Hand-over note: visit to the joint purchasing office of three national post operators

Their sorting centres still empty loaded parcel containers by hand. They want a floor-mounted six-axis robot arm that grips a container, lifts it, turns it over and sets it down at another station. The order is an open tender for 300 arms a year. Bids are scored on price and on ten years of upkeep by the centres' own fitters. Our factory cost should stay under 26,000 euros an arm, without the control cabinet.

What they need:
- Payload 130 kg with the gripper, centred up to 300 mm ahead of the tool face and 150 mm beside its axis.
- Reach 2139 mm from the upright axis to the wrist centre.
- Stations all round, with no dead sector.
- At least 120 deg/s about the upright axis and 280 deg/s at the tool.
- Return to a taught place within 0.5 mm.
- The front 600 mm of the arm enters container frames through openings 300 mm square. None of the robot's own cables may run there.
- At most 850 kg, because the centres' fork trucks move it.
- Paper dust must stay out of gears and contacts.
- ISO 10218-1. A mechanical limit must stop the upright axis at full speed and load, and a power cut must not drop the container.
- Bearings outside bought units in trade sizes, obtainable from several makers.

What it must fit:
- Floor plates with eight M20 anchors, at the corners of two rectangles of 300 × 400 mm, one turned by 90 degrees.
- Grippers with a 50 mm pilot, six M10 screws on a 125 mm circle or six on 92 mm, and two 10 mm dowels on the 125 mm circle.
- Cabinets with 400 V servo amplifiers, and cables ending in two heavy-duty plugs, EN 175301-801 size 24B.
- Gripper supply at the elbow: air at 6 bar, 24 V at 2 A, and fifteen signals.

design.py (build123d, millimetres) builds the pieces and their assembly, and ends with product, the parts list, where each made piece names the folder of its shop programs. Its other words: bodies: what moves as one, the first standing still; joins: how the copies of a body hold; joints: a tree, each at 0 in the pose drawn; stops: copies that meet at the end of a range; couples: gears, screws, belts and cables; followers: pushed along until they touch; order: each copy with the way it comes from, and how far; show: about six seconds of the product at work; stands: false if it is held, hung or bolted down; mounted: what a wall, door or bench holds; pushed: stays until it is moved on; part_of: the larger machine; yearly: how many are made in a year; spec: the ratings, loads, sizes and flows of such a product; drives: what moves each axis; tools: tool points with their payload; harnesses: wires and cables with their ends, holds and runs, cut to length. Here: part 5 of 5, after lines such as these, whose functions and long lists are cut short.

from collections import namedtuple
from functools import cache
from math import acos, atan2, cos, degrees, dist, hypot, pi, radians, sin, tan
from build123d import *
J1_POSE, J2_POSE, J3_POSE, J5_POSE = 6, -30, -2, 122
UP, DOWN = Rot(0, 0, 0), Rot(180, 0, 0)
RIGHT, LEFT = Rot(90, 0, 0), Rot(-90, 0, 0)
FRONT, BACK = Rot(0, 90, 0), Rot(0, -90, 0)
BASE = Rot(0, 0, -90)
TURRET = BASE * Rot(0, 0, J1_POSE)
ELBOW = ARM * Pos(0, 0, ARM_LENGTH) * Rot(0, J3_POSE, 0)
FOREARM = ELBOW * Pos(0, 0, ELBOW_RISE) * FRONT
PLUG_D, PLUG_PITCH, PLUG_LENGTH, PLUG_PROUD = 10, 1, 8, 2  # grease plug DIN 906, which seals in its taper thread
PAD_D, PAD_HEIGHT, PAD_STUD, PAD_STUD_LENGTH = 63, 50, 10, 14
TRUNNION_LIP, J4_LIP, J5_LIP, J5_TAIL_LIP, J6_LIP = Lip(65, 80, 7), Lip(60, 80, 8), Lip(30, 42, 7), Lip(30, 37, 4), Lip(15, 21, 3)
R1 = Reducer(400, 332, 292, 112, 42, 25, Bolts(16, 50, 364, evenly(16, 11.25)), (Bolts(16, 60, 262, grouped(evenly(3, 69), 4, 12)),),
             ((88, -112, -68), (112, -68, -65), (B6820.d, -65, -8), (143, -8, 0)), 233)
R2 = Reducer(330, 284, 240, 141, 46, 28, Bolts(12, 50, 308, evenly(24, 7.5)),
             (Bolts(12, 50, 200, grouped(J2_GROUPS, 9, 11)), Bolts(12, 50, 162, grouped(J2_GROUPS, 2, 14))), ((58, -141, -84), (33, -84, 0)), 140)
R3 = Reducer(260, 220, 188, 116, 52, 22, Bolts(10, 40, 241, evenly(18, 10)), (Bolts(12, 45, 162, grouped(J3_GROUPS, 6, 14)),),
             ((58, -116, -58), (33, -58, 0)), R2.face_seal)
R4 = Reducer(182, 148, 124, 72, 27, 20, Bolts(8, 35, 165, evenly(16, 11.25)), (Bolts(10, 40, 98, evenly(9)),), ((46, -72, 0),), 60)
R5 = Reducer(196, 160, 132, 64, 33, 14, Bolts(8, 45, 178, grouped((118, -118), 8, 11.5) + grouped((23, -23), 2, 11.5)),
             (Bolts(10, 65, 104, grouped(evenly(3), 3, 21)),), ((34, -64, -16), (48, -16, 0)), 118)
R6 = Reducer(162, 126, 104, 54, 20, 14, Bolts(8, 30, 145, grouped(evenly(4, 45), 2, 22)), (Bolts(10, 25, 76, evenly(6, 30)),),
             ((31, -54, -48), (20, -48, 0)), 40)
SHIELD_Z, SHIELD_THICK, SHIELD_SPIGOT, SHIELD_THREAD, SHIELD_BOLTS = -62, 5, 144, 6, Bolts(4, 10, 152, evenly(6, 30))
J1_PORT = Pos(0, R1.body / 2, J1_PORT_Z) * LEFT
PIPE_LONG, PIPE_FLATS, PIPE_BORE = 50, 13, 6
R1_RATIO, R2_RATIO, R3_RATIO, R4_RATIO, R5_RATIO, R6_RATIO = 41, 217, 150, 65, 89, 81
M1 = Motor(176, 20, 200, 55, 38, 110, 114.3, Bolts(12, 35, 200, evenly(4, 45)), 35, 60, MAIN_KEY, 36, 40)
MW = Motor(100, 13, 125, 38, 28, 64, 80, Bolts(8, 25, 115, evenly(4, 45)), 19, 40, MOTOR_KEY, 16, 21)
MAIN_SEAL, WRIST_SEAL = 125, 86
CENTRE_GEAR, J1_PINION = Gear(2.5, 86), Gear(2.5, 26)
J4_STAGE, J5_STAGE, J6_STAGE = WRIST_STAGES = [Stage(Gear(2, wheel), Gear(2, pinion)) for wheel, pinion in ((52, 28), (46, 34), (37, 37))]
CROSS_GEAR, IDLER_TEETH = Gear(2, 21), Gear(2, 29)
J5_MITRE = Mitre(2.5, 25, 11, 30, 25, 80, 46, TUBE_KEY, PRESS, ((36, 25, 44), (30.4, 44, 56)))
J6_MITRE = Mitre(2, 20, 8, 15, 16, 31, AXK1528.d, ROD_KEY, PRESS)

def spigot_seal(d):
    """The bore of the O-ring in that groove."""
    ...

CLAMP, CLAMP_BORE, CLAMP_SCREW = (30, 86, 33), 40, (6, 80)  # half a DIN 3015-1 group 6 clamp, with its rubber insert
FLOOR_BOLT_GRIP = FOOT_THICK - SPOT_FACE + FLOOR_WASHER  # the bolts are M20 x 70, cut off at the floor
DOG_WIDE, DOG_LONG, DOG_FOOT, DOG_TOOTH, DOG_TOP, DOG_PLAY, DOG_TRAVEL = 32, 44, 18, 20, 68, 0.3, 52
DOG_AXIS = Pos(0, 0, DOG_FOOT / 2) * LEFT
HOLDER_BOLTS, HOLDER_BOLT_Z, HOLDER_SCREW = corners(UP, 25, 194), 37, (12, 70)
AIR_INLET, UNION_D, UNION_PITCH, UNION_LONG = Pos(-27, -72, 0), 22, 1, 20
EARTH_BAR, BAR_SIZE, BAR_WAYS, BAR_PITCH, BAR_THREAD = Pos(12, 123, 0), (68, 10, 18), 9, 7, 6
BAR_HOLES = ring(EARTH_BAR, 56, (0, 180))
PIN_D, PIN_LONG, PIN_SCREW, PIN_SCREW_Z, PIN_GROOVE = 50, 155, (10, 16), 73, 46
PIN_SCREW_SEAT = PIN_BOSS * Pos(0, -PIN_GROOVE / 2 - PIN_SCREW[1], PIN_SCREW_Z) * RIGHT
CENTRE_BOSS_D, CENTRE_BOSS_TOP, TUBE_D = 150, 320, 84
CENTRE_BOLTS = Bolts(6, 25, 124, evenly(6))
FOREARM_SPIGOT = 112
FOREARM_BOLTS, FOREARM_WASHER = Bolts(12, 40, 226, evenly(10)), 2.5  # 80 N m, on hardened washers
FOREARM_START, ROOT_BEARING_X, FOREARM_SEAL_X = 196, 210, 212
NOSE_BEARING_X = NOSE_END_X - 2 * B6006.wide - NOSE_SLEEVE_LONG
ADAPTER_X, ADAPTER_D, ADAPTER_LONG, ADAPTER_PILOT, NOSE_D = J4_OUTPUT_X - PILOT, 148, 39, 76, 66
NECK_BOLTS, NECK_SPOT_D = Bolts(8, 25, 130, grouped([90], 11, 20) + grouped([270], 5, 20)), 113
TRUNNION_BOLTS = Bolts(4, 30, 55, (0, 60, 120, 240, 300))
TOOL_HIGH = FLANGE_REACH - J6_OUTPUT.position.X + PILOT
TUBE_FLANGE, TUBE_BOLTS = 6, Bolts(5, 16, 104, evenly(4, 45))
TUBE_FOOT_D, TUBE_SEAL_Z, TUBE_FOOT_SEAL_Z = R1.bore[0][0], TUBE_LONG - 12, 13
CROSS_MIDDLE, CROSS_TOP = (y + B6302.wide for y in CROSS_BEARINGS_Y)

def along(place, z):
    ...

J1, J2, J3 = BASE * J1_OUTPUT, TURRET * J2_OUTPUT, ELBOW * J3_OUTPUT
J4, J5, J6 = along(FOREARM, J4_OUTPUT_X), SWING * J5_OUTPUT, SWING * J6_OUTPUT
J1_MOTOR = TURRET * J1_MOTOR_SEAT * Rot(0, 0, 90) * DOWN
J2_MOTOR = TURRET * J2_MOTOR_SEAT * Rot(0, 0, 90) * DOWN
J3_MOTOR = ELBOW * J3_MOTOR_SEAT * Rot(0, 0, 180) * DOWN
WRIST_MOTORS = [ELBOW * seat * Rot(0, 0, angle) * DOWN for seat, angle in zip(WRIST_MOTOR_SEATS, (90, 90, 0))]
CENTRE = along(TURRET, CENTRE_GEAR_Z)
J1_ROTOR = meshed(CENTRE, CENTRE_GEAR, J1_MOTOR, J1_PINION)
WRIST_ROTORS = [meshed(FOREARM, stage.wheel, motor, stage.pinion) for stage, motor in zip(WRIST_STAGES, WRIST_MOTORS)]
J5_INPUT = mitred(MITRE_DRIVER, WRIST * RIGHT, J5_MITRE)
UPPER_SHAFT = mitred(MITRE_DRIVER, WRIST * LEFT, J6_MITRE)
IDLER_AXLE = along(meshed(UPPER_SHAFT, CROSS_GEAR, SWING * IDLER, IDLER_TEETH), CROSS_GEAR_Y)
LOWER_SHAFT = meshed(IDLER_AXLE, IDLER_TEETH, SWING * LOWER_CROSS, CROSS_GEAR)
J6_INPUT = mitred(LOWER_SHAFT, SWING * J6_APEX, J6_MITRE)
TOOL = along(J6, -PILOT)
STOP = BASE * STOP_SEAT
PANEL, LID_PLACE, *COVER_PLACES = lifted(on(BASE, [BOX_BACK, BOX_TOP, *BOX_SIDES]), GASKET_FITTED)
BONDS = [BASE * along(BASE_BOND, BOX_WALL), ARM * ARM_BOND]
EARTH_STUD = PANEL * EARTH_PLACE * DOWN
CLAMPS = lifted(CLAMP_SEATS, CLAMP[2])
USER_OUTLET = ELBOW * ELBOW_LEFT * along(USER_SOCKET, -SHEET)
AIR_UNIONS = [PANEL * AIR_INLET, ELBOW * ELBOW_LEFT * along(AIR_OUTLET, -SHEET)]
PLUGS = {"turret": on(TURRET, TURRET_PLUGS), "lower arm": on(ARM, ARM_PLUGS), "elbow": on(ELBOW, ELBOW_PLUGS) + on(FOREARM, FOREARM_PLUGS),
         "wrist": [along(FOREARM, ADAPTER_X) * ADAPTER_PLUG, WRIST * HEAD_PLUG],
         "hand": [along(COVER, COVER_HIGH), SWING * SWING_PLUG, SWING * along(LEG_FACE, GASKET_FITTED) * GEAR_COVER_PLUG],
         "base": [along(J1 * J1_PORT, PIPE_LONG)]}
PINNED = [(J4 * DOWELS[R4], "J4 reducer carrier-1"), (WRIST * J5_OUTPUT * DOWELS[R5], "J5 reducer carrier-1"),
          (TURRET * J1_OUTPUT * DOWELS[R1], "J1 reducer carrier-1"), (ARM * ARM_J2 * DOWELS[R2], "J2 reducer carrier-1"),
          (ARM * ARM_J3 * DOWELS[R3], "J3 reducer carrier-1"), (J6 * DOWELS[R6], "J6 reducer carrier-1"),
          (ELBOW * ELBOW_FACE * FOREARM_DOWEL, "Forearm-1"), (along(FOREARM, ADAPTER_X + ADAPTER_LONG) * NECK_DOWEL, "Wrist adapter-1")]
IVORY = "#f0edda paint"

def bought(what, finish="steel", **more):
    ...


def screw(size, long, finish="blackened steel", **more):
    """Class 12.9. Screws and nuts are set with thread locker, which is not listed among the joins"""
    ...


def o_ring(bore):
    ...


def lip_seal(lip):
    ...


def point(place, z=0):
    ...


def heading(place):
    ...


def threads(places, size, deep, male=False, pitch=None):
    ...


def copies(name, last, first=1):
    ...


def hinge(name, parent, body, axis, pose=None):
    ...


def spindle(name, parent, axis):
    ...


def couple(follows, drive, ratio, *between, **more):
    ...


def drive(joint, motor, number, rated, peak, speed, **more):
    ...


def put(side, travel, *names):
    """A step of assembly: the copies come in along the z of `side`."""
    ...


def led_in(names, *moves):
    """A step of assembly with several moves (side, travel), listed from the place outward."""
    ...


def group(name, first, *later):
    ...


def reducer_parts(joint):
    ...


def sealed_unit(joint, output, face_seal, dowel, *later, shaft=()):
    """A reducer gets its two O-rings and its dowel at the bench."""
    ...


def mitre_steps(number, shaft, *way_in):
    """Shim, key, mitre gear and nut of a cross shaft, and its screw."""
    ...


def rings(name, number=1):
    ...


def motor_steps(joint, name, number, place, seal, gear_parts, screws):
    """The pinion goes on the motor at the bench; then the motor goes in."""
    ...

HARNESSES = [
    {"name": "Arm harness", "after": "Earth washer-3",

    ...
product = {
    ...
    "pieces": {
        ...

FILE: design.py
        "Nose bearing inner ring": bought("ball bearing 6006-2RS, 30x55x13"),
        "Nose bearing outer ring": bought("ball bearing 6006-2RS, 30x55x13"),
        "Rod bearing": bought("drawn cup needle bearing HK1512"),
        "Steady bearing": bought("drawn cup needle bearing HK152016, 15x20x16"),
        "Thrust bearing": bought("needle thrust bearing AXK1528 between two AS1528 washers"),
        "Pinion bearing": bought("drawn cup needle bearing HK1812"),
        "Cross bearing inner ring": bought("ball bearing 6302, 15x42x13"),
        "Cross bearing outer ring": bought("ball bearing 6302, 15x42x13"),
        "Support bearing inner ring": bought("ball bearing 6813, 65x85x10"),
        "Support bearing outer ring": bought("ball bearing 6813, 65x85x10"),
        "Idler bearing inner ring": bought("ball bearing 16001, 12x28x7"),
        "Idler bearing outer ring": bought("ball bearing 16001, 12x28x7"),
        "Needle bearing": bought("drawn cup needle bearing HK3016"),
        "J4 shaft seal": lip_seal(J4_LIP),
        "J5 shaft seal": lip_seal(J5_LIP),
        "J5 tail seal": lip_seal(J5_TAIL_LIP),
        "J6 shaft seal": lip_seal(J6_LIP),
        "Trunnion seal": lip_seal(TRUNNION_LIP),
        "J4 key": bought("parallel key DIN 6885-3 A 14x6x22"),
        "Tube key": bought("parallel key DIN 6885-3 A 8x5x16"),
        "Rod key": bought("parallel key DIN 6885 A 5x5x12"),
        "Shaft ring 45": bought("circlip DIN 471 45x1.75", "blackened steel", material="spring steel", flexible=True),
        "Shaft ring 30": bought("circlip SW 30x1.5", "blackened steel", material="spring steel", flexible=True),
        "Shaft ring 15": bought("circlip DIN 471 15x1", "blackened steel", material="spring steel", flexible=True),
        "Shaft ring 12": bought("circlip DIN 471 12x1", "blackened steel", material="spring steel", flexible=True),
        "Bore ring 75": bought("circlip DIN 472 75x2.5", "blackened steel", material="spring steel", flexible=True),
        "Bore ring 55": bought("circlip DIN 472 55x2", "blackened steel", material="spring steel", flexible=True),
        "Bore ring 42": bought("circlip DIN 472 42x1.75", "blackened steel", material="spring steel", flexible=True),
        "Bore ring 28": bought("circlip DIN 472 28x1.2", "blackened steel", material="spring steel", flexible=True),
        "Motor seal": o_ring(MAIN_SEAL),
        "Wrist motor seal": o_ring(WRIST_SEAL),
        "Tube seal": o_ring(spigot_seal(TUBE_D)),
        "Tube foot seal": o_ring(spigot_seal(TUBE_FOOT_D)),
        "Forearm seal": o_ring(spigot_seal(FOREARM_SPIGOT)),
        "Neck seal": o_ring(spigot_seal(ADAPTER_PILOT)),
        "J2 case seal": o_ring(spigot_seal(R2.body)),
        "J3 case seal": o_ring(spigot_seal(R3.body)),
        "J4 case seal": o_ring(spigot_seal(R4.body)),
        "J5 case seal": o_ring(spigot_seal(R5.body)),
        "J6 case seal": o_ring(spigot_seal(R6.body)),
        "J1 face seal": o_ring(R1.face_seal),
        "J4 face seal": o_ring(R4.face_seal),
        "J5 face seal": o_ring(R5.face_seal),
        "J6 face seal": o_ring(R6.face_seal),
        "Arm hub seal": o_ring(R2.face_seal),
        "Dowel": bought("hardened dowel pin 10 m6 x 20"),
        "Shim": bought("shim ring DIN 988 15x21x1"),
        "Thrust shim": bought("precision shim ring 15x28x1"),
        "Stop pad": bought("polyurethane buffer 63x50 with M10 stud", "#dcd27e plastic", material="TPU", threads=threads([UP], PAD_STUD, PAD_STUD_LENGTH, True)),
        "Stop buffer": bought("polyurethane buffer 16x10, 90 Shore A", "#dcd27e plastic", material="TPU"),
        "Grease plug": bought("taper screw plug DIN 906 M10x1", "blackened steel", threads=threads([UP], PLUG_D, PLUG_LENGTH, True, PLUG_PITCH)),
        "Drain pipe": bought("grease nipple extension M10x1, 50 long", "zinc steel",
                             threads=threads([UP], PLUG_D, PLUG_LENGTH, True, PLUG_PITCH) + threads([Pos(0, 0, PIPE_LONG)], PLUG_D, PLUG_LENGTH, pitch=PLUG_PITCH)),
        "Harness clamp": bought("half of a pipe clamp DIN 3015-1, group 6, with rubber insert 40", "black plastic", material="PA6"),
        "Earth bar": bought(f"brass earth bar, {BAR_WAYS} screw terminals to 10 mm2", "brass", material="brass CW617N",
                            threads=threads([EARTH_BAR.inverse() * hole * DOWN for hole in BAR_HOLES], 4, BAR_THREAD)),
        "Panel socket": bought("heavy-duty bulkhead socket, size 24B, with six crimp modules in a frame with two first-make earth contacts", "grey paint", grams=260),
        "User socket": bought("M23 flange socket, 19 contacts", grams=60),
        "Air union": bought("brass bulkhead push-in union for 12 mm hose", grams=55, threads=threads([UP], UNION_D, UNION_LONG, True, UNION_PITCH)),
        "Union nut": bought("brass lock nut M22x1", threads=threads([DOWN], UNION_D, 5, pitch=UNION_PITCH)),
        "Floor washer": bought("ISO7089 M20", "blackened steel"),
        "Floor bolt": bought("anchor screw M20 with socket head, drawn down to the floor", "blackened steel", hosted=True, threads=threads([UP], 20, FLOOR_BOLT_GRIP, True)),
        "J1 case screw": screw(*R1.case_bolts[:2], IVORY),
        "J1 carrier screw": screw(*R1.carrier_bolts[0][:2]),
        "J2 case screw": screw(*R2.case_bolts[:2]),
        "J2 carrier screw": screw(*R2.carrier_bolts[0][:2]),
        "J3 case screw": screw(*R3.case_bolts[:2]),
        "J3 carrier screw": screw(*R3.carrier_bolts[0][:2]),
        "J4 case screw": screw(*R4.case_bolts[:2], IVORY),
        "J4 carrier screw": screw(*R4.carrier_bolts[0][:2]),
        "Wrist cover screw": screw(*R5.case_bolts[:2]),
        "J5 carrier screw": screw(*R5.carrier_bolts[0][:2]),
        "Shield screw": screw(*SHIELD_BOLTS[:2]),
        "J6 case screw": screw(*R6.case_bolts[:2], IVORY),
        "Tool flange screw": screw(*R6.carrier_bolts[0][:2]),
        "Forearm washer": bought("ISO7089 M12", "zinc steel"),
        "Forearm screw": screw(*FOREARM_BOLTS[:2]),
        "Neck screw": screw(*NECK_BOLTS[:2]),
        "Trunnion screw": screw(*TRUNNION_BOLTS[:2]),
        "Draw screw": screw(5, 55),
        "Gear cover screw": screw(4, 12),
        "Motor screw": screw(*M1.bolts[:2]),
        "Wrist motor screw": screw(*MW.bolts[:2]),
        "J1 pinion screw": screw(8, 20),
        "Input gear screw": screw(8, 35),
        "Wrist pinion screw": screw(6, 25),
        "Centre gear screw": screw(*CENTRE_BOLTS[:2]),
        "Tube screw": screw(*TUBE_BOLTS[:2]),
        "Stop holder screw": screw(*HOLDER_SCREW),
        "Stop pin screw": bought("ISO4026 M{}x{}".format(*PIN_SCREW), "blackened steel"),
        "Zero block screw": screw(6, 40),
        "Bracket screw": screw(6, 12),
        "Clamp screw": screw(*CLAMP_SCREW),
        "Clamp nut": bought("ISO4032 M6", "zinc steel"),
        "Side bracket screw": screw(8, 16),
        "Stay screw": screw(8, 20),
        "Box screw": screw(8, 25),
        "Cover screw": screw(6, 12),
        "Plate screw": screw(5, 12),
        "Socket screw": screw(4, 12),
        "Socket nut": bought("ISO4032 M4", "zinc steel"),
        "Earth screw": screw(6, 16, "zinc steel"),
        "Base earth screw": screw(6, 25, "zinc steel"),
        "Earth bar screw": screw(4, 8, "zinc steel"),
        "Earth washer": bought("serrated lock washer DIN 6798 A 6.4", "zinc steel"),
        "Earth nut": bought("ISO4032 M6", "zinc steel"),
        "Board screw": screw(3, 16),
        "Board spacer": bought("nylon spacer 6x3.2x8", "white plastic", material="PA6"),
        "Board nut": bought("ISO4032 M3", "zinc steel"),
    },
    "bodies": {
        "base": ["Base-1"],
        "dog": ["Stop dog-1", *copies("Stop buffer", 2)],
        "turret": ["Turret-1", "Stop pin-1", "Stop pin screw-1", "Cable tube-1", "Guide tube-1", "Tie bridge-1", "Harness post-1", "J1 reducer carrier-1", "J2 reducer case-1",
            *copies("J2 main bearing", 2), "J2 output seal-1", "J1 stator-1", "J1 brake-1", "J1 encoder-1", "J2 stator-1", "J2 brake-1",
            "J2 encoder-1", "J1 input bearing outer ring-1", "Centre bearing outer ring-1", *copies("Motor seal", 2), "Tube seal-1",
            "Tube foot seal-1", "J2 case seal-1", "J1 face seal-1", *copies("Stop pad", 2), *copies("Grease plug", 8),
            *copies("J1 carrier screw", 12), *copies("J2 case screw", 24), *copies("Motor screw", 8), *copies("Tube screw", 4),
            *copies("Bracket screw", 6), "Dowel-3", *copies("Harness clamp", 4, 3), *copies("Clamp screw", 4, 3), *copies("Clamp nut", 2)],
        "lower arm": ["Lower arm-1", "Tie bridge-2", "Tie bridge-3", "J2 reducer carrier-1", "J3 reducer carrier-1", *copies("Arm hub seal", 2),
            *copies("Grease plug", 10, 9), *copies("J2 carrier screw", 33), *copies("J3 carrier screw", 18), *copies("Bracket screw", 14, 7),
            *copies("Dowel", 5, 4), "Earth screw-2", "Earth washer-3"],
        "elbow": ["Elbow housing-1", "Forearm-1", "Zero block-1", "Tie bridge-4", "Elbow bracket-1", "User bracket-1", "J3 reducer case-1",
            *copies("J3 main bearing", 2), "J3 output seal-1", "J4 reducer case-1", *copies("J4 main bearing", 2), "J4 output seal-1", "J3 stator-1",
            "J3 brake-1", "J3 encoder-1", *copies("Wrist stator", 3), *copies("Wrist brake", 3), *copies("Wrist encoder", 3),
            "Root bearing outer ring-1", "Bore ring 75-1", "Motor seal-3", *copies("Wrist motor seal", 3), "Forearm seal-1", "J3 case seal-1",
            "J4 case seal-1", *copies("Stop pad", 4, 3), *copies("Grease plug", 14, 11), "User socket-2", "Air union-2", "Union nut-2",
            *copies("J3 case screw", 18), *copies("J4 case screw", 16), *copies("Forearm screw", 10), *copies("Motor screw", 12, 9),
            *copies("Wrist motor screw", 12), *copies("Zero block screw", 2), *copies("Bracket screw", 18, 15), *copies("Side bracket screw", 2),
            *copies("Socket screw", 16, 13), *copies("Socket nut", 16, 13), "Front bearing outer ring-1", *copies("J4 shaft seal", 2),
            *copies("Pinion bearing", 2), *copies("Forearm washer", 10), "Dowel-7", "Cable stay-1", *copies("Stay screw", 2)],
        "wrist": ["Wrist adapter-1", "Wrist housing-1", "Trunnion-1", "J4 reducer carrier-1", "J5 reducer carrier-1",
            *copies("Nose bearing outer ring", 2), *copies("Cross bearing outer ring", 2), "Support bearing inner ring-1", "Bore ring 55-1",
            "Neck seal-1", "J4 face seal-1", "J5 face seal-1", *copies("Dowel", 2), *copies("J4 carrier screw", 9), *copies("J5 carrier screw", 9),
            *copies("Neck screw", 16), *copies("Trunnion screw", 5), "J5 shaft seal-1", "Dowel-8", *copies("Grease plug", 16, 15)],
        "hand": ["Swing housing-1", "Wrist cover-1", "Gear cover-1", "Gear cover gasket-1", "Idler stud-1", "Trunnion seal-1", "J5 reducer case-1",
            *copies("J5 main bearing", 2), "J5 output seal-1", "J6 reducer case-1", *copies("J6 main bearing", 2), "J6 output seal-1",
            "J5 end shield-1", *copies("Cross bearing outer ring", 4, 3), "Support bearing outer ring-1", "Idler bearing inner ring-1",
            "Shaft ring 12-1", "Bore ring 42-1", "J5 case seal-1", "J6 case seal-1", *copies("Grease plug", 19, 17), *copies("Wrist cover screw", 20),
            *copies("Shield screw", 6), *copies("J6 case screw", 8), *copies("Gear cover screw", 8)],
        "flange": ["Tool flange-1", "J6 reducer carrier-1", "J6 face seal-1", *copies("Tool flange screw", 6), "Dowel-6"],
        "J1 input": ["Centre gear-1", "J1 input gear-1", "J1 input bearing inner ring-1", "Centre bearing inner ring-1",
            *copies("Centre gear screw", 6)],
        "J1 rotor": ["J1 pinion-1", "Pinion washer-1", "J1 rotor-1", "J1 pinion screw-1"],
        "J4 rotor": ["J4 pinion-1", "Wrist rotor-1", "Wrist pinion screw-1"],
        "J4 shaft": ["J4 wheel-1", "J4 shaft-1", "J4 input gear-1", "Root bearing inner ring-1", "Front bearing inner ring-1", "Needle bearing-1",
            "J5 tail seal-1", *copies("J4 key", 2), "Shaft ring 45-1"],
        "J5 rotor": ["J5 pinion-1", "Wrist rotor-2", "Wrist pinion screw-2"],
        "J5 shaft": ["J5 wheel-1", "J5 shaft-1", "Large mitre gear-1", *copies("Nose bearing inner ring", 2), "Nose sleeve-1", "Spacer-1",
            *copies("Rod bearing", 3), "Steady bearing-1", "Distance ring-1", *copies("Thrust collar", 2), "J6 shaft seal-1", *copies("Tube key", 2), *copies("Shaft ring 30", 4)],
        "J6 rotor": ["J6 pinion-1", "Wrist rotor-3", "Wrist pinion screw-3"],
        "J6 shaft": ["J6 wheel-1", "J6 shaft-1", *copies("Thrust shim", 2), "Small mitre gear-1", *copies("Thrust bearing", 2),
            *copies("Rod key", 2), *copies("Shaft ring 15", 2)],
        **{body: [f"Cross shaft-{k}", f"Cross mitre gear-{k}", *copies("Cross bearing inner ring", 2 * k, 2 * k - 1), f"Cross spacer-{k}", f"Shim-{k}",
                  f"Rod key-{k + 2}", f"Mitre nut-{k}", f"Draw screw-{k}"] for k, body in enumerate(("upper cross shaft", "lower cross shaft"), 1)},
        "idler": ["Idler gear-1", "Idler bearing outer ring-1", "Bore ring 28-1"],
        "J2 rotor": ["J2 input gear-1", "J2 rotor-1", "Input gear screw-1"],
        "J3 rotor": ["J3 input gear-1", "J3 rotor-1", "Input gear screw-2"],
        "J5 input": ["J5 input shaft-1", "Input mitre gear-1", "Shaft ring 30-5"],
        "J6 input": ["J6 input shaft-1", "Small mitre gear-2", "Shaft ring 15-3"],
    },
    "joints": [
        hinge("J1", "base", "turret", J1, J1_POSE),
        hinge("J2", "turret", "lower arm", J2 * DOWN, J2_POSE),
        hinge("J3", "lower arm", "elbow", J3 * DOWN, J3_POSE),
        hinge("J4", "elbow", "wrist", J4, 0),
        hinge("J5", "wrist", "hand", J5, J5_POSE),
        hinge("J6", "hand", "flange", J6, 0),
        spindle("J1 input", "turret", CENTRE),
        spindle("J1 rotor", "turret", J1_ROTOR * DOWN),
        spindle("J2 rotor", "turret", J2_MOTOR * DOWN),
        spindle("J3 rotor", "elbow", J3_MOTOR * DOWN),
        spindle("J4 shaft", "elbow", along(FOREARM, ROOT_BEARING_X)),
        spindle("J5 shaft", "wrist", along(FOREARM, NOSE_BEARING_X)),
        spindle("J6 shaft", "wrist", along(FOREARM, NOSE_BEARING_X)),
        *(spindle(f"{joint} rotor", "elbow", rotor) for joint, rotor in zip(("J4", "J5", "J6"), WRIST_ROTORS)),
        spindle("J5 input", "wrist", along(J5_INPUT, J5_MITRE.back)),
        spindle("upper cross shaft", "hand", along(UPPER_SHAFT, CROSS_TOP)),
        spindle("idler", "hand", IDLER_AXLE),
        spindle("lower cross shaft", "hand", along(LOWER_SHAFT, CROSS_TOP)),
        spindle("J6 input", "hand", along(J6_INPUT, J6_MITRE.back)),
        {"name": "dog", "type": "slide", "on": "base", "moves": "dog", "at": point(STOP * DOG_AXIS), "axis": heading(STOP * DOG_AXIS), "range": [-DOG_TRAVEL, DOG_TRAVEL]},
    ],
    "stops": [{"joint": "dog", "at": at, "between": [buffer, "Stop holder-1"]} for at, buffer in zip((DOG_TRAVEL, -DOG_TRAVEL), copies("Stop buffer", 2))],
    "followers": [{"joint": "dog", "between": ["Stop dog-1", "Stop pin-1"], "pushed": True}],
    # The wrist is a differential: the J5 motor also follows J4, and the J6 train J4 and J5. A couple names one drive only
    "couples": [
        couple("J1 input", "J1", R1_RATIO, "J1 input gear-1", "J1 reducer carrier-1", unit=True),
        couple("J1 rotor", "J1 input", -CENTRE_GEAR.teeth / J1_PINION.teeth, "J1 pinion-1", "Centre gear-1"),
        couple("J2 rotor", "J2", R2_RATIO, "J2 input gear-1", "J2 reducer carrier-1", unit=True),
        couple("J3 rotor", "J3", -R3_RATIO, "J3 input gear-1", "J3 reducer carrier-1", unit=True),
        couple("J4 shaft", "J4", R4_RATIO, "J4 input gear-1", "J4 reducer carrier-1", unit=True),
        couple("J4 rotor", "J4 shaft", -J4_STAGE.wheel.teeth / J4_STAGE.pinion.teeth, "J4 pinion-1", "J4 wheel-1"),
        couple("J5 input", "J5", R5_RATIO, "J5 input shaft-1", "J5 end shield-1", unit=True),
        couple("J5 shaft", "J5 input", 1, "Large mitre gear-1", "Input mitre gear-1"),
        couple("J5 rotor", "J5 shaft", -J5_STAGE.wheel.teeth / J5_STAGE.pinion.teeth, "J5 pinion-1", "J5 wheel-1"),
        couple("J6 input", "J6", R6_RATIO, "J6 input shaft-1", "J6 reducer carrier-1", unit=True),
        couple("lower cross shaft", "J6 input", -1, "Cross mitre gear-2", "Small mitre gear-2"),
        couple("idler", "lower cross shaft", -CROSS_GEAR.teeth / IDLER_TEETH.teeth, "Idler gear-1", "Cross shaft-2"),
        couple("upper cross shaft", "idler", -IDLER_TEETH.teeth / CROSS_GEAR.teeth, "Cross shaft-1", "Idler gear-1"),
        couple("J6 shaft", "upper cross shaft", 1, "Small mitre gear-1", "Cross mitre gear-1"),
        couple("J6 rotor", "J6 shaft", -J6_STAGE.wheel.teeth / J6_STAGE.pinion.teeth, "J6 pinion-1", "J6 wheel-1"),
    ],
    # rated: motor torque x ratio x 0.8, rounded down; the amplifier holds J6 below that, to what its reducer and mitre gears bear.
    "drives": [
        drive("J1", "J1", 1, 2760, 6900, 140),
        drive("J2", "J2", 1, 6240, 13400, 110),
        drive("J3", "J3", 1, 2760, 5700, 140),
        drive("J4", "Wrist", 1, 720, 1500, 205),
        drive("J5", "Wrist", 2, 720, 1500, 210, **{"with": "J4"}),
        drive("J6", "Wrist", 3, 325, 700, 325, **{"with": "J5"}),  # it turns with J4 too
    ],
    "tools": [{"on": "Tool flange-1", "at": point(TOOL, TOOL_HIGH), "payload_kg": 130}],
    # A ring without a seat here is a slide fit: it floats, or is clamped from its ends.
    "joins": [
        *([f"{bearing} {side} ring-{k}", seat, "press"] for bearing, k, *seats in (
            ("Centre bearing", 1, "Centre gear-1", None), ("Root bearing", 1, "J4 shaft-1", "Forearm-1"), ("Front bearing", 1, "J4 shaft-1", None),
            ("Nose bearing", 1, "J5 shaft-1", None), ("Nose bearing", 2, "J5 shaft-1", None),
            ("Cross bearing", 1, None, "Trunnion-1"), ("Cross bearing", 2, None, "Trunnion-1"),
            ("Cross bearing", 3, None, "Swing housing-1"), ("Cross bearing", 4, None, "Swing housing-1"),
            ("Support bearing", 1, "Trunnion-1", None), ("Idler bearing", 1, "Idler stud-1", "Idler gear-1"),
        ) for side, seat in zip(("inner", "outer"), seats) if seat),
        ["Needle bearing-1", "J4 shaft-1", "press"],
        *([name, "J5 shaft-1", "press"] for name in (*copies("Rod bearing", 3), "Steady bearing-1", *copies("Thrust collar", 2))),
        *([bearing, "Elbow housing-1", "press"] for bearing in copies("Pinion bearing", 2)),
        *([seal, seat, "press"] for seal, seat in (("J4 shaft seal-1", "Forearm-1"), ("J4 shaft seal-2", "Forearm-1"), ("J5 shaft seal-1", "Wrist adapter-1"),
                                                   ("J5 tail seal-1", "J4 shaft-1"), ("J6 shaft seal-1", "J5 shaft-1"), ("Trunnion seal-1", "Swing housing-1"))),
        *([f"{joint} wheel-1", f"{joint} shaft-1", "press"] for joint in ("J4", "J5", "J6")),
        ["J4 input gear-1", "J4 shaft-1", "press"],
        *([f"Dowel-{k}", seat, "press"] for k, (_, seat) in enumerate(PINNED, 1)),
        ["Guide tube-1", "Cable tube-1", "press"],
        ["Idler stud-1", "Swing housing-1", "press"],
        ["Large mitre gear-1", "J5 shaft-1", "press"],
        ["Input mitre gear-1", "J5 input shaft-1", "press"],
        ["Small mitre gear-1", "J6 shaft-1", "press"],
        ["Small mitre gear-2", "J6 input shaft-1", "press"],
        *([buffer, "Stop dog-1", "glue"] for buffer in copies("Stop buffer", 2)),
        ["Duct gasket-1", "Base-1", "glue"],
    ],
    "order": [
        {"put": ["Base-1"]},

        put(BASE, 30, *copies("Floor washer", 8)),
        put(BASE, 80, *copies("Floor bolt", 8)),
        # J1
        group("tube", ["Cable tube-1"], put(BASE, 200, "Tube foot seal-1")),
        group("J1 unit", reducer_parts("J1") + ["J1 output seal-2", "J1 input gear-1"] + rings("J1 input bearing"),
              put(BASE, 40, "Centre gear-1"), put(BASE, 40, *copies("Centre gear screw", 6)), put(BASE, 30, *rings("Centre bearing")),
              put(DOWN, 220, "@tube"), put(DOWN, 30, *copies("Tube screw", 4)), put(BASE, 30, "Tube seal-1"), put(BASE, 90, "J1 face seal-1"), put(BASE, 60, "Dowel-3")),
        put(BASE, 100, "@J1 unit"),
        put(BASE, 70, *copies("J1 case screw", 16)),
        put(J1 * J1_PORT, 70, "Drain pipe-1"),
        group("dog", ["Stop dog-1"], put(STOP * DOG_AXIS, 20, "Stop buffer-1"), put(STOP * DOG_AXIS * DOWN, 20, "Stop buffer-2")),
        put(BASE, 80, "@dog"),
        put(BASE, 100, "Stop holder-1"),
        put(BASE, 100, *copies("Stop holder screw", 4)),
        group("turret", ["Turret-1"], put(DOWN, 120, "Stop pin-1"), put(TURRET * PIN_SCREW_SEAT, 30, "Stop pin screw-1")),
        put(BASE, 100, "@turret"),  # it is lowered on two guide studs in the carrier's threads
        put(BASE, 80, *copies("J1 carrier screw", 12)),
        *motor_steps("J1", "J1", 1, J1_MOTOR, "Motor seal-1", ("J1 pinion-1", "Pinion washer-1", "J1 pinion screw-1"), copies("Motor screw", 4)),
        put(TURRET * FRONT, 30, "Stop pad-1"),
        put(BASE, 30, "Stop pad-2", "Tie bridge-1", "Harness post-1"),
        put(BASE, 30, *copies("Bracket screw", 6)),
        # J2
        sealed_unit("J2", J2, "Arm hub seal-1", "Dowel-4"),
        put(J2, 150, "@J2 unit"),
        put(J2, 70, *copies("J2 case screw", 24)),
        put(J2, 150, "Lower arm-1"),
        put(J2, 90, *copies("J2 carrier screw", 33)),
        *motor_steps("J2", "J2", 1, J2_MOTOR, "Motor seal-2", ("J2 input gear-1", "Input gear screw-1"), copies("Motor screw", 8, 5)),
        # J3
        sealed_unit("J3", J3, "Arm hub seal-2", "Dowel-5"),
        group("elbow", ["Elbow housing-1"], put(J3, 120, "@J3 unit"), put(J3, 70, *copies("J3 case screw", 18)),
              put(J3, 60, "Zero block-1"), put(J3, 60, *copies("Zero block screw", 2)), put(ELBOW * BACK, 140, *copies("Pinion bearing", 2)),
              put(ELBOW * DOWN, 30, "Stop pad-3"), put(ELBOW * BACK, 30, "Stop pad-4")),
        put(J3 * DOWN, 150, "@elbow"),
        put(J3, 70, *copies("J3 carrier screw", 18)),
        *motor_steps("J3", "J3", 1, J3_MOTOR, "Motor seal-3", ("J3 input gear-1", "Input gear screw-2"), copies("Motor screw", 12, 9)),
        # forearm with the J4 reducer and the three shafts
        group("J4 shaft", ["J4 shaft-1"], put(FOREARM * DOWN, 30, "J5 tail seal-1"), put(FOREARM * DOWN, 30, "Needle bearing-1"), put(FOREARM, 60, *rings("Front bearing")),
              put(FOREARM * FRONT, 10, "J4 key-2"), put(FOREARM, 40, "J4 input gear-1")),
        group("J5 shaft", ["J5 shaft-1"], put(FOREARM, 130, "Shaft ring 30-3"), put(FOREARM, 130, *rings("Nose bearing")), put(FOREARM, 130, "Nose sleeve-1"),
              put(FOREARM, 80, *rings("Nose bearing", 2)), put(FOREARM, 80, "Spacer-1"), *(put(FOREARM, 70, name) for name in ("Rod bearing-2", "Distance ring-1", "Rod bearing-3")),
              put(FOREARM, 20, "Thrust collar-2"), put(FOREARM * DOWN, 210, "Steady bearing-1"),
              *(put(FOREARM * DOWN, 30, name) for name in ("J6 shaft seal-1", "Rod bearing-1", "Thrust collar-1")), put(FOREARM * FRONT, 10, "Tube key-2")),
        group("J6 shaft", ["J6 shaft-1"], put(FOREARM, 40, "Thrust bearing-2"), put(FOREARM, 40, "Thrust shim-2"), put(FOREARM * FRONT, 10, "Rod key-2"),
              put(FOREARM, 40, "Small mitre gear-1"), put(FOREARM, 20, "Shaft ring 15-2")),
        sealed_unit("J4", J4, "J4 face seal-1", "Dowel-1"),
        # Tape covers the keyways and grooves while a shaft passes its seals.
        group("forearm", ["Forearm-1"], put(FOREARM * DOWN, 40, "Dowel-7"),
              put(FOREARM * DOWN, 40, *rings("Root bearing")), put(FOREARM * DOWN, 20, "Bore ring 75-1"), put(FOREARM, 520, "@J4 shaft"),
              put(FOREARM * DOWN, 60, "J4 shaft seal-1"), put(FOREARM, 150, "J4 shaft seal-2"),
              led_in(["J4 key-1"], (FOREARM * FRONT, 4.2), (FOREARM, -60)), put(FOREARM * DOWN, 60, "J4 wheel-1"), put(FOREARM * DOWN, 20, "Shaft ring 45-1"),
              put(FOREARM, 80, "@J4 unit"), put(FOREARM, 50, *copies("J4 case screw", 16)),
              put(FOREARM, 30, "Wrist adapter-1"), put(FOREARM, 60, *copies("J4 carrier screw", 9)), put(FOREARM, 140, "Neck seal-1"), put(FOREARM, 120, "J5 shaft seal-1", "Dowel-8"),
              put(FOREARM, 780, "@J5 shaft"), put(FOREARM, 60, "Bore ring 55-1"), put(FOREARM, 60, "Large mitre gear-1"), put(FOREARM, 30, "Shaft ring 30-4"),
              put(FOREARM * DOWN, 50, "Shaft ring 30-2"), put(FOREARM * FRONT, 10, "Tube key-1"), put(FOREARM * DOWN, 40, "J5 wheel-1"), put(FOREARM * DOWN, 20, "Shaft ring 30-1"),
              put(FOREARM, 820, "@J6 shaft"), put(FOREARM * DOWN, 40, "Thrust bearing-1"), put(FOREARM * DOWN, 40, "Thrust shim-1"), put(FOREARM * FRONT, 10, "Rod key-1"),
              put(FOREARM * DOWN, 40, "J6 wheel-1"), put(FOREARM * DOWN, 20, "Shaft ring 15-1"), put(FOREARM * DOWN, 120, "Forearm seal-1")),
        put(FOREARM, 140, "@forearm"),
        put(FOREARM, 50, *copies("Forearm washer", 10)),
        put(FOREARM, 50, *copies("Forearm screw", 10)),
        *(step for k, joint in enumerate(("J4", "J5", "J6"), 1)
          for step in motor_steps(joint, "Wrist", k, WRIST_MOTORS[k - 1], f"Wrist motor seal-{k}", (f"{joint} pinion-1", f"Wrist pinion screw-{k}"), copies("Wrist motor screw", 4 * k, 4 * k - 3))),
        # The wrist housing goes on bare, while a straight driver reaches its screws; the hand is built round it.
        put(FOREARM, 200, "Wrist housing-1"),
        put(FOREARM, 260, *copies("Neck screw", 16)),
        sealed_unit("J5", J5, "J5 face seal-1", "Dowel-2", put(J5, 50, "Input mitre gear-1"), put(J5, 30, "Shaft ring 30-5"), shaft=["J5 input shaft-1"]),
        sealed_unit("J6", J6, "J6 face seal-1", "Dowel-6", put(J6 * DOWN, 30, "Small mitre gear-2"), put(J6 * DOWN, 20, "Shaft ring 15-3"), shaft=["J6 input shaft-1"]),
        # The trunnion's face is bedded on flange sealant, which is not drawn
        group("trunnion", ["Trunnion-1"], put(J5 * DOWN, 50, *rings("Support bearing")), put(J5 * DOWN, 30, *rings("Cross bearing")), put(J5, 30, "Cross spacer-1"),
              put(J5, 30, *rings("Cross bearing", 2)), put(J5, 80, "Cross shaft-1"), *mitre_steps(1, UPPER_SHAFT)),
        group("idler", ["Idler gear-1"], put(J5, 20, *rings("Idler bearing")), put(J5, 20, "Bore ring 28-1")),
        group("hand", ["Swing housing-1"], put(J5, 50, *rings("Cross bearing", 3)), put(J5, 50, "Cross spacer-2"), put(J5, 50, *rings("Cross bearing", 4)),
              put(J5, 40, "Bore ring 42-1"), put(J5, 80, "Cross shaft-2"), *mitre_steps(2, LOWER_SHAFT, (J6, 90)),
              put(J5, 50, "Trunnion seal-1"), put(J5, 50, "Idler stud-1"),
              put(J6, 60, "@J6 unit"), put(J6, 50, *copies("J6 case screw", 8)), put(J6, 20, "Tool flange-1"), put(J6, 50, *copies("Tool flange screw", 6))),
        put(J6, 200, "@hand"),
        put(J5 * DOWN, 80, "@J5 unit"),
        put(J5 * DOWN, 100, *copies("J5 carrier screw", 9)),
        put(J5 * DOWN, 20, "J5 end shield-1"),
        put(J5 * DOWN, 30, *copies("Shield screw", 6)),
        put(J5 * DOWN, 40, "Wrist cover-1"),
        put(J5 * DOWN, 70, *copies("Wrist cover screw", 20)),
        put(J5, 80, "@trunnion"),
        put(J5, 60, *copies("Trunnion screw", 5)),
        *(put(J5, 30, name) for name in ("@idler", "Shaft ring 12-1", "Gear cover gasket-1", "Gear cover-1")),
        put(J5, 30, *copies("Gear cover screw", 8)),
        # Each gear room is filled with grease through one plug hole while another is open.
        put(BASE, 450, "Grease plug-1"),
        *(put(seat, 20, f"Grease plug-{k}") for k, seat in enumerate(sum(PLUGS.values(), [])[1:], 2)),
        # harness brackets and connector box
        put(J2, 40, "Tie bridge-2", "Tie bridge-3", "Elbow bracket-1"),
        put(J2, 40, *copies("Bracket screw", 14, 7), *copies("Side bracket screw", 2)),
        put(ELBOW, 40, "Tie bridge-4"),
        put(ELBOW, 40, *copies("Bracket screw", 18, 15)),
        put(BASE, 300, "Guide tube-1"),
        put(CLAMPS[1], 40, "Harness clamp-3"),
        group("outlet", ["User bracket-1"], put(USER_OUTLET, 30, "User socket-2", "Air union-2"), put(USER_OUTLET, 30, *copies("Socket screw", 16, 13)),
              put(USER_OUTLET * DOWN, 20, *copies("Socket nut", 16, 13), "Union nut-2")),
        put(J3 * DOWN, 40, "@outlet"),
        put(J3 * DOWN, 100, "Cable stay-1"),
        put(J3 * DOWN, 40, *copies("Stay screw", 2)),
        put(PANEL, 40, "Duct gasket-1"),
        put(PANEL, 40, "Connector box-1"),
        put(PANEL, 140, *copies("Box screw", 4)),
        *(put(seat, 40, washer) for seat, washer in zip(BONDS, copies("Earth washer", 3, 2))),
        # The harness is laid and tied here, through the open box. Its floor clamp is closed round it outside, and goes in with it.
        group("floor clamp", ["Harness clamp-1"], put(BASE, 40, "Harness clamp-2"), put(BASE, 90, *copies("Clamp screw", 2))),
        led_in(["@floor clamp"], (BASE, 30), (PANEL, 300)),
        put(CLAMPS[1], 40, "Harness clamp-4"),
        put(CLAMPS[1], 90, *copies("Clamp screw", 4, 3)),
        put(CLAMPS[1] * DOWN, 15, *copies("Clamp nut", 2)),
        # Sealant, which is not drawn, then closes the holes in the box's wall round the four screw heads and the earth ring.
        *(put(seat, 40, name) for seat, name in zip(BONDS, ("Base earth screw-1", "Earth screw-2"))),
        group("panel", ["Connector plate-1"], put(PANEL, 30, *copies("Panel socket", 2), "User socket-1", "Air union-1"), put(PANEL, 40, *copies("Socket screw", 12), "Earth screw-1"),
              put(EARTH_STUD, 20, "Earth washer-1"), put(PANEL * DOWN, 20, *copies("Socket nut", 12), "Earth nut-1", "Union nut-1", "Earth bar-1"),
              put(PANEL, 20, *copies("Earth bar screw", 2))),
        put(PANEL, 40, "Plate gasket-1"),
        put(PANEL, 40, "@panel"),
        put(PANEL, 40, *copies("Plate screw", 8)),
        led_in(["Earth nut-2"], (EARTH_STUD, 40), (BASE, 30), (BASE * LEFT, 60)),
        group("lid", ["Battery lid-1"], put(DOWN, 30, "Lid gasket-1"), put(BASE, 30, *copies("Board screw", 4)), put(DOWN, 30, *copies("Board spacer", 4)),
              put(DOWN, 30, "Encoder board-1"), put(DOWN, 30, *copies("Board nut", 4))),
        put(BASE, 60, "@lid"),
        put(BASE, 30, *copies("Cover screw", 16, 9)),
        *(put(side, 30, *names) for k, side in enumerate(COVER_PLACES, 1) for names in ([f"Box cover gasket-{k}"], [f"Box cover-{k}"], copies("Cover screw", 4 * k, 4 * k - 3))),
    ],
    "harnesses": HARNESSES,
    "show": [
        {"move": {"J1": -35, "J2": 62, "J3": 10, "J5": -72}, "seconds": 1.4},
        {"move": {"J2": 36, "J3": 36, "J6": 90}, "seconds": 0.8},
        {"move": {"J1": 75, "J3": -6, "J4": 180}, "seconds": 1.4},
        {"move": {"J2": 58, "J5": -192}, "seconds": 1},
        {"move": {"J2": 20, "J5": -90}, "seconds": 0.8},
        {"move": {"J1": 0, "J4": 0}, "seconds": 1.3},
        {"move": {"J2": 0, "J3": 0, "J5": 0}, "seconds": 0.7},
    ],
    "spec": {"grams": 765000, "flows": [{"of": "air", "bar": 6, "in": point(AIR_UNIONS[0]), "out": point(AIR_UNIONS[1]), "bore": 6}]},
    "stands": False,
    "mounted": ["Base-1"],
    "part_of": "robot cell",
}
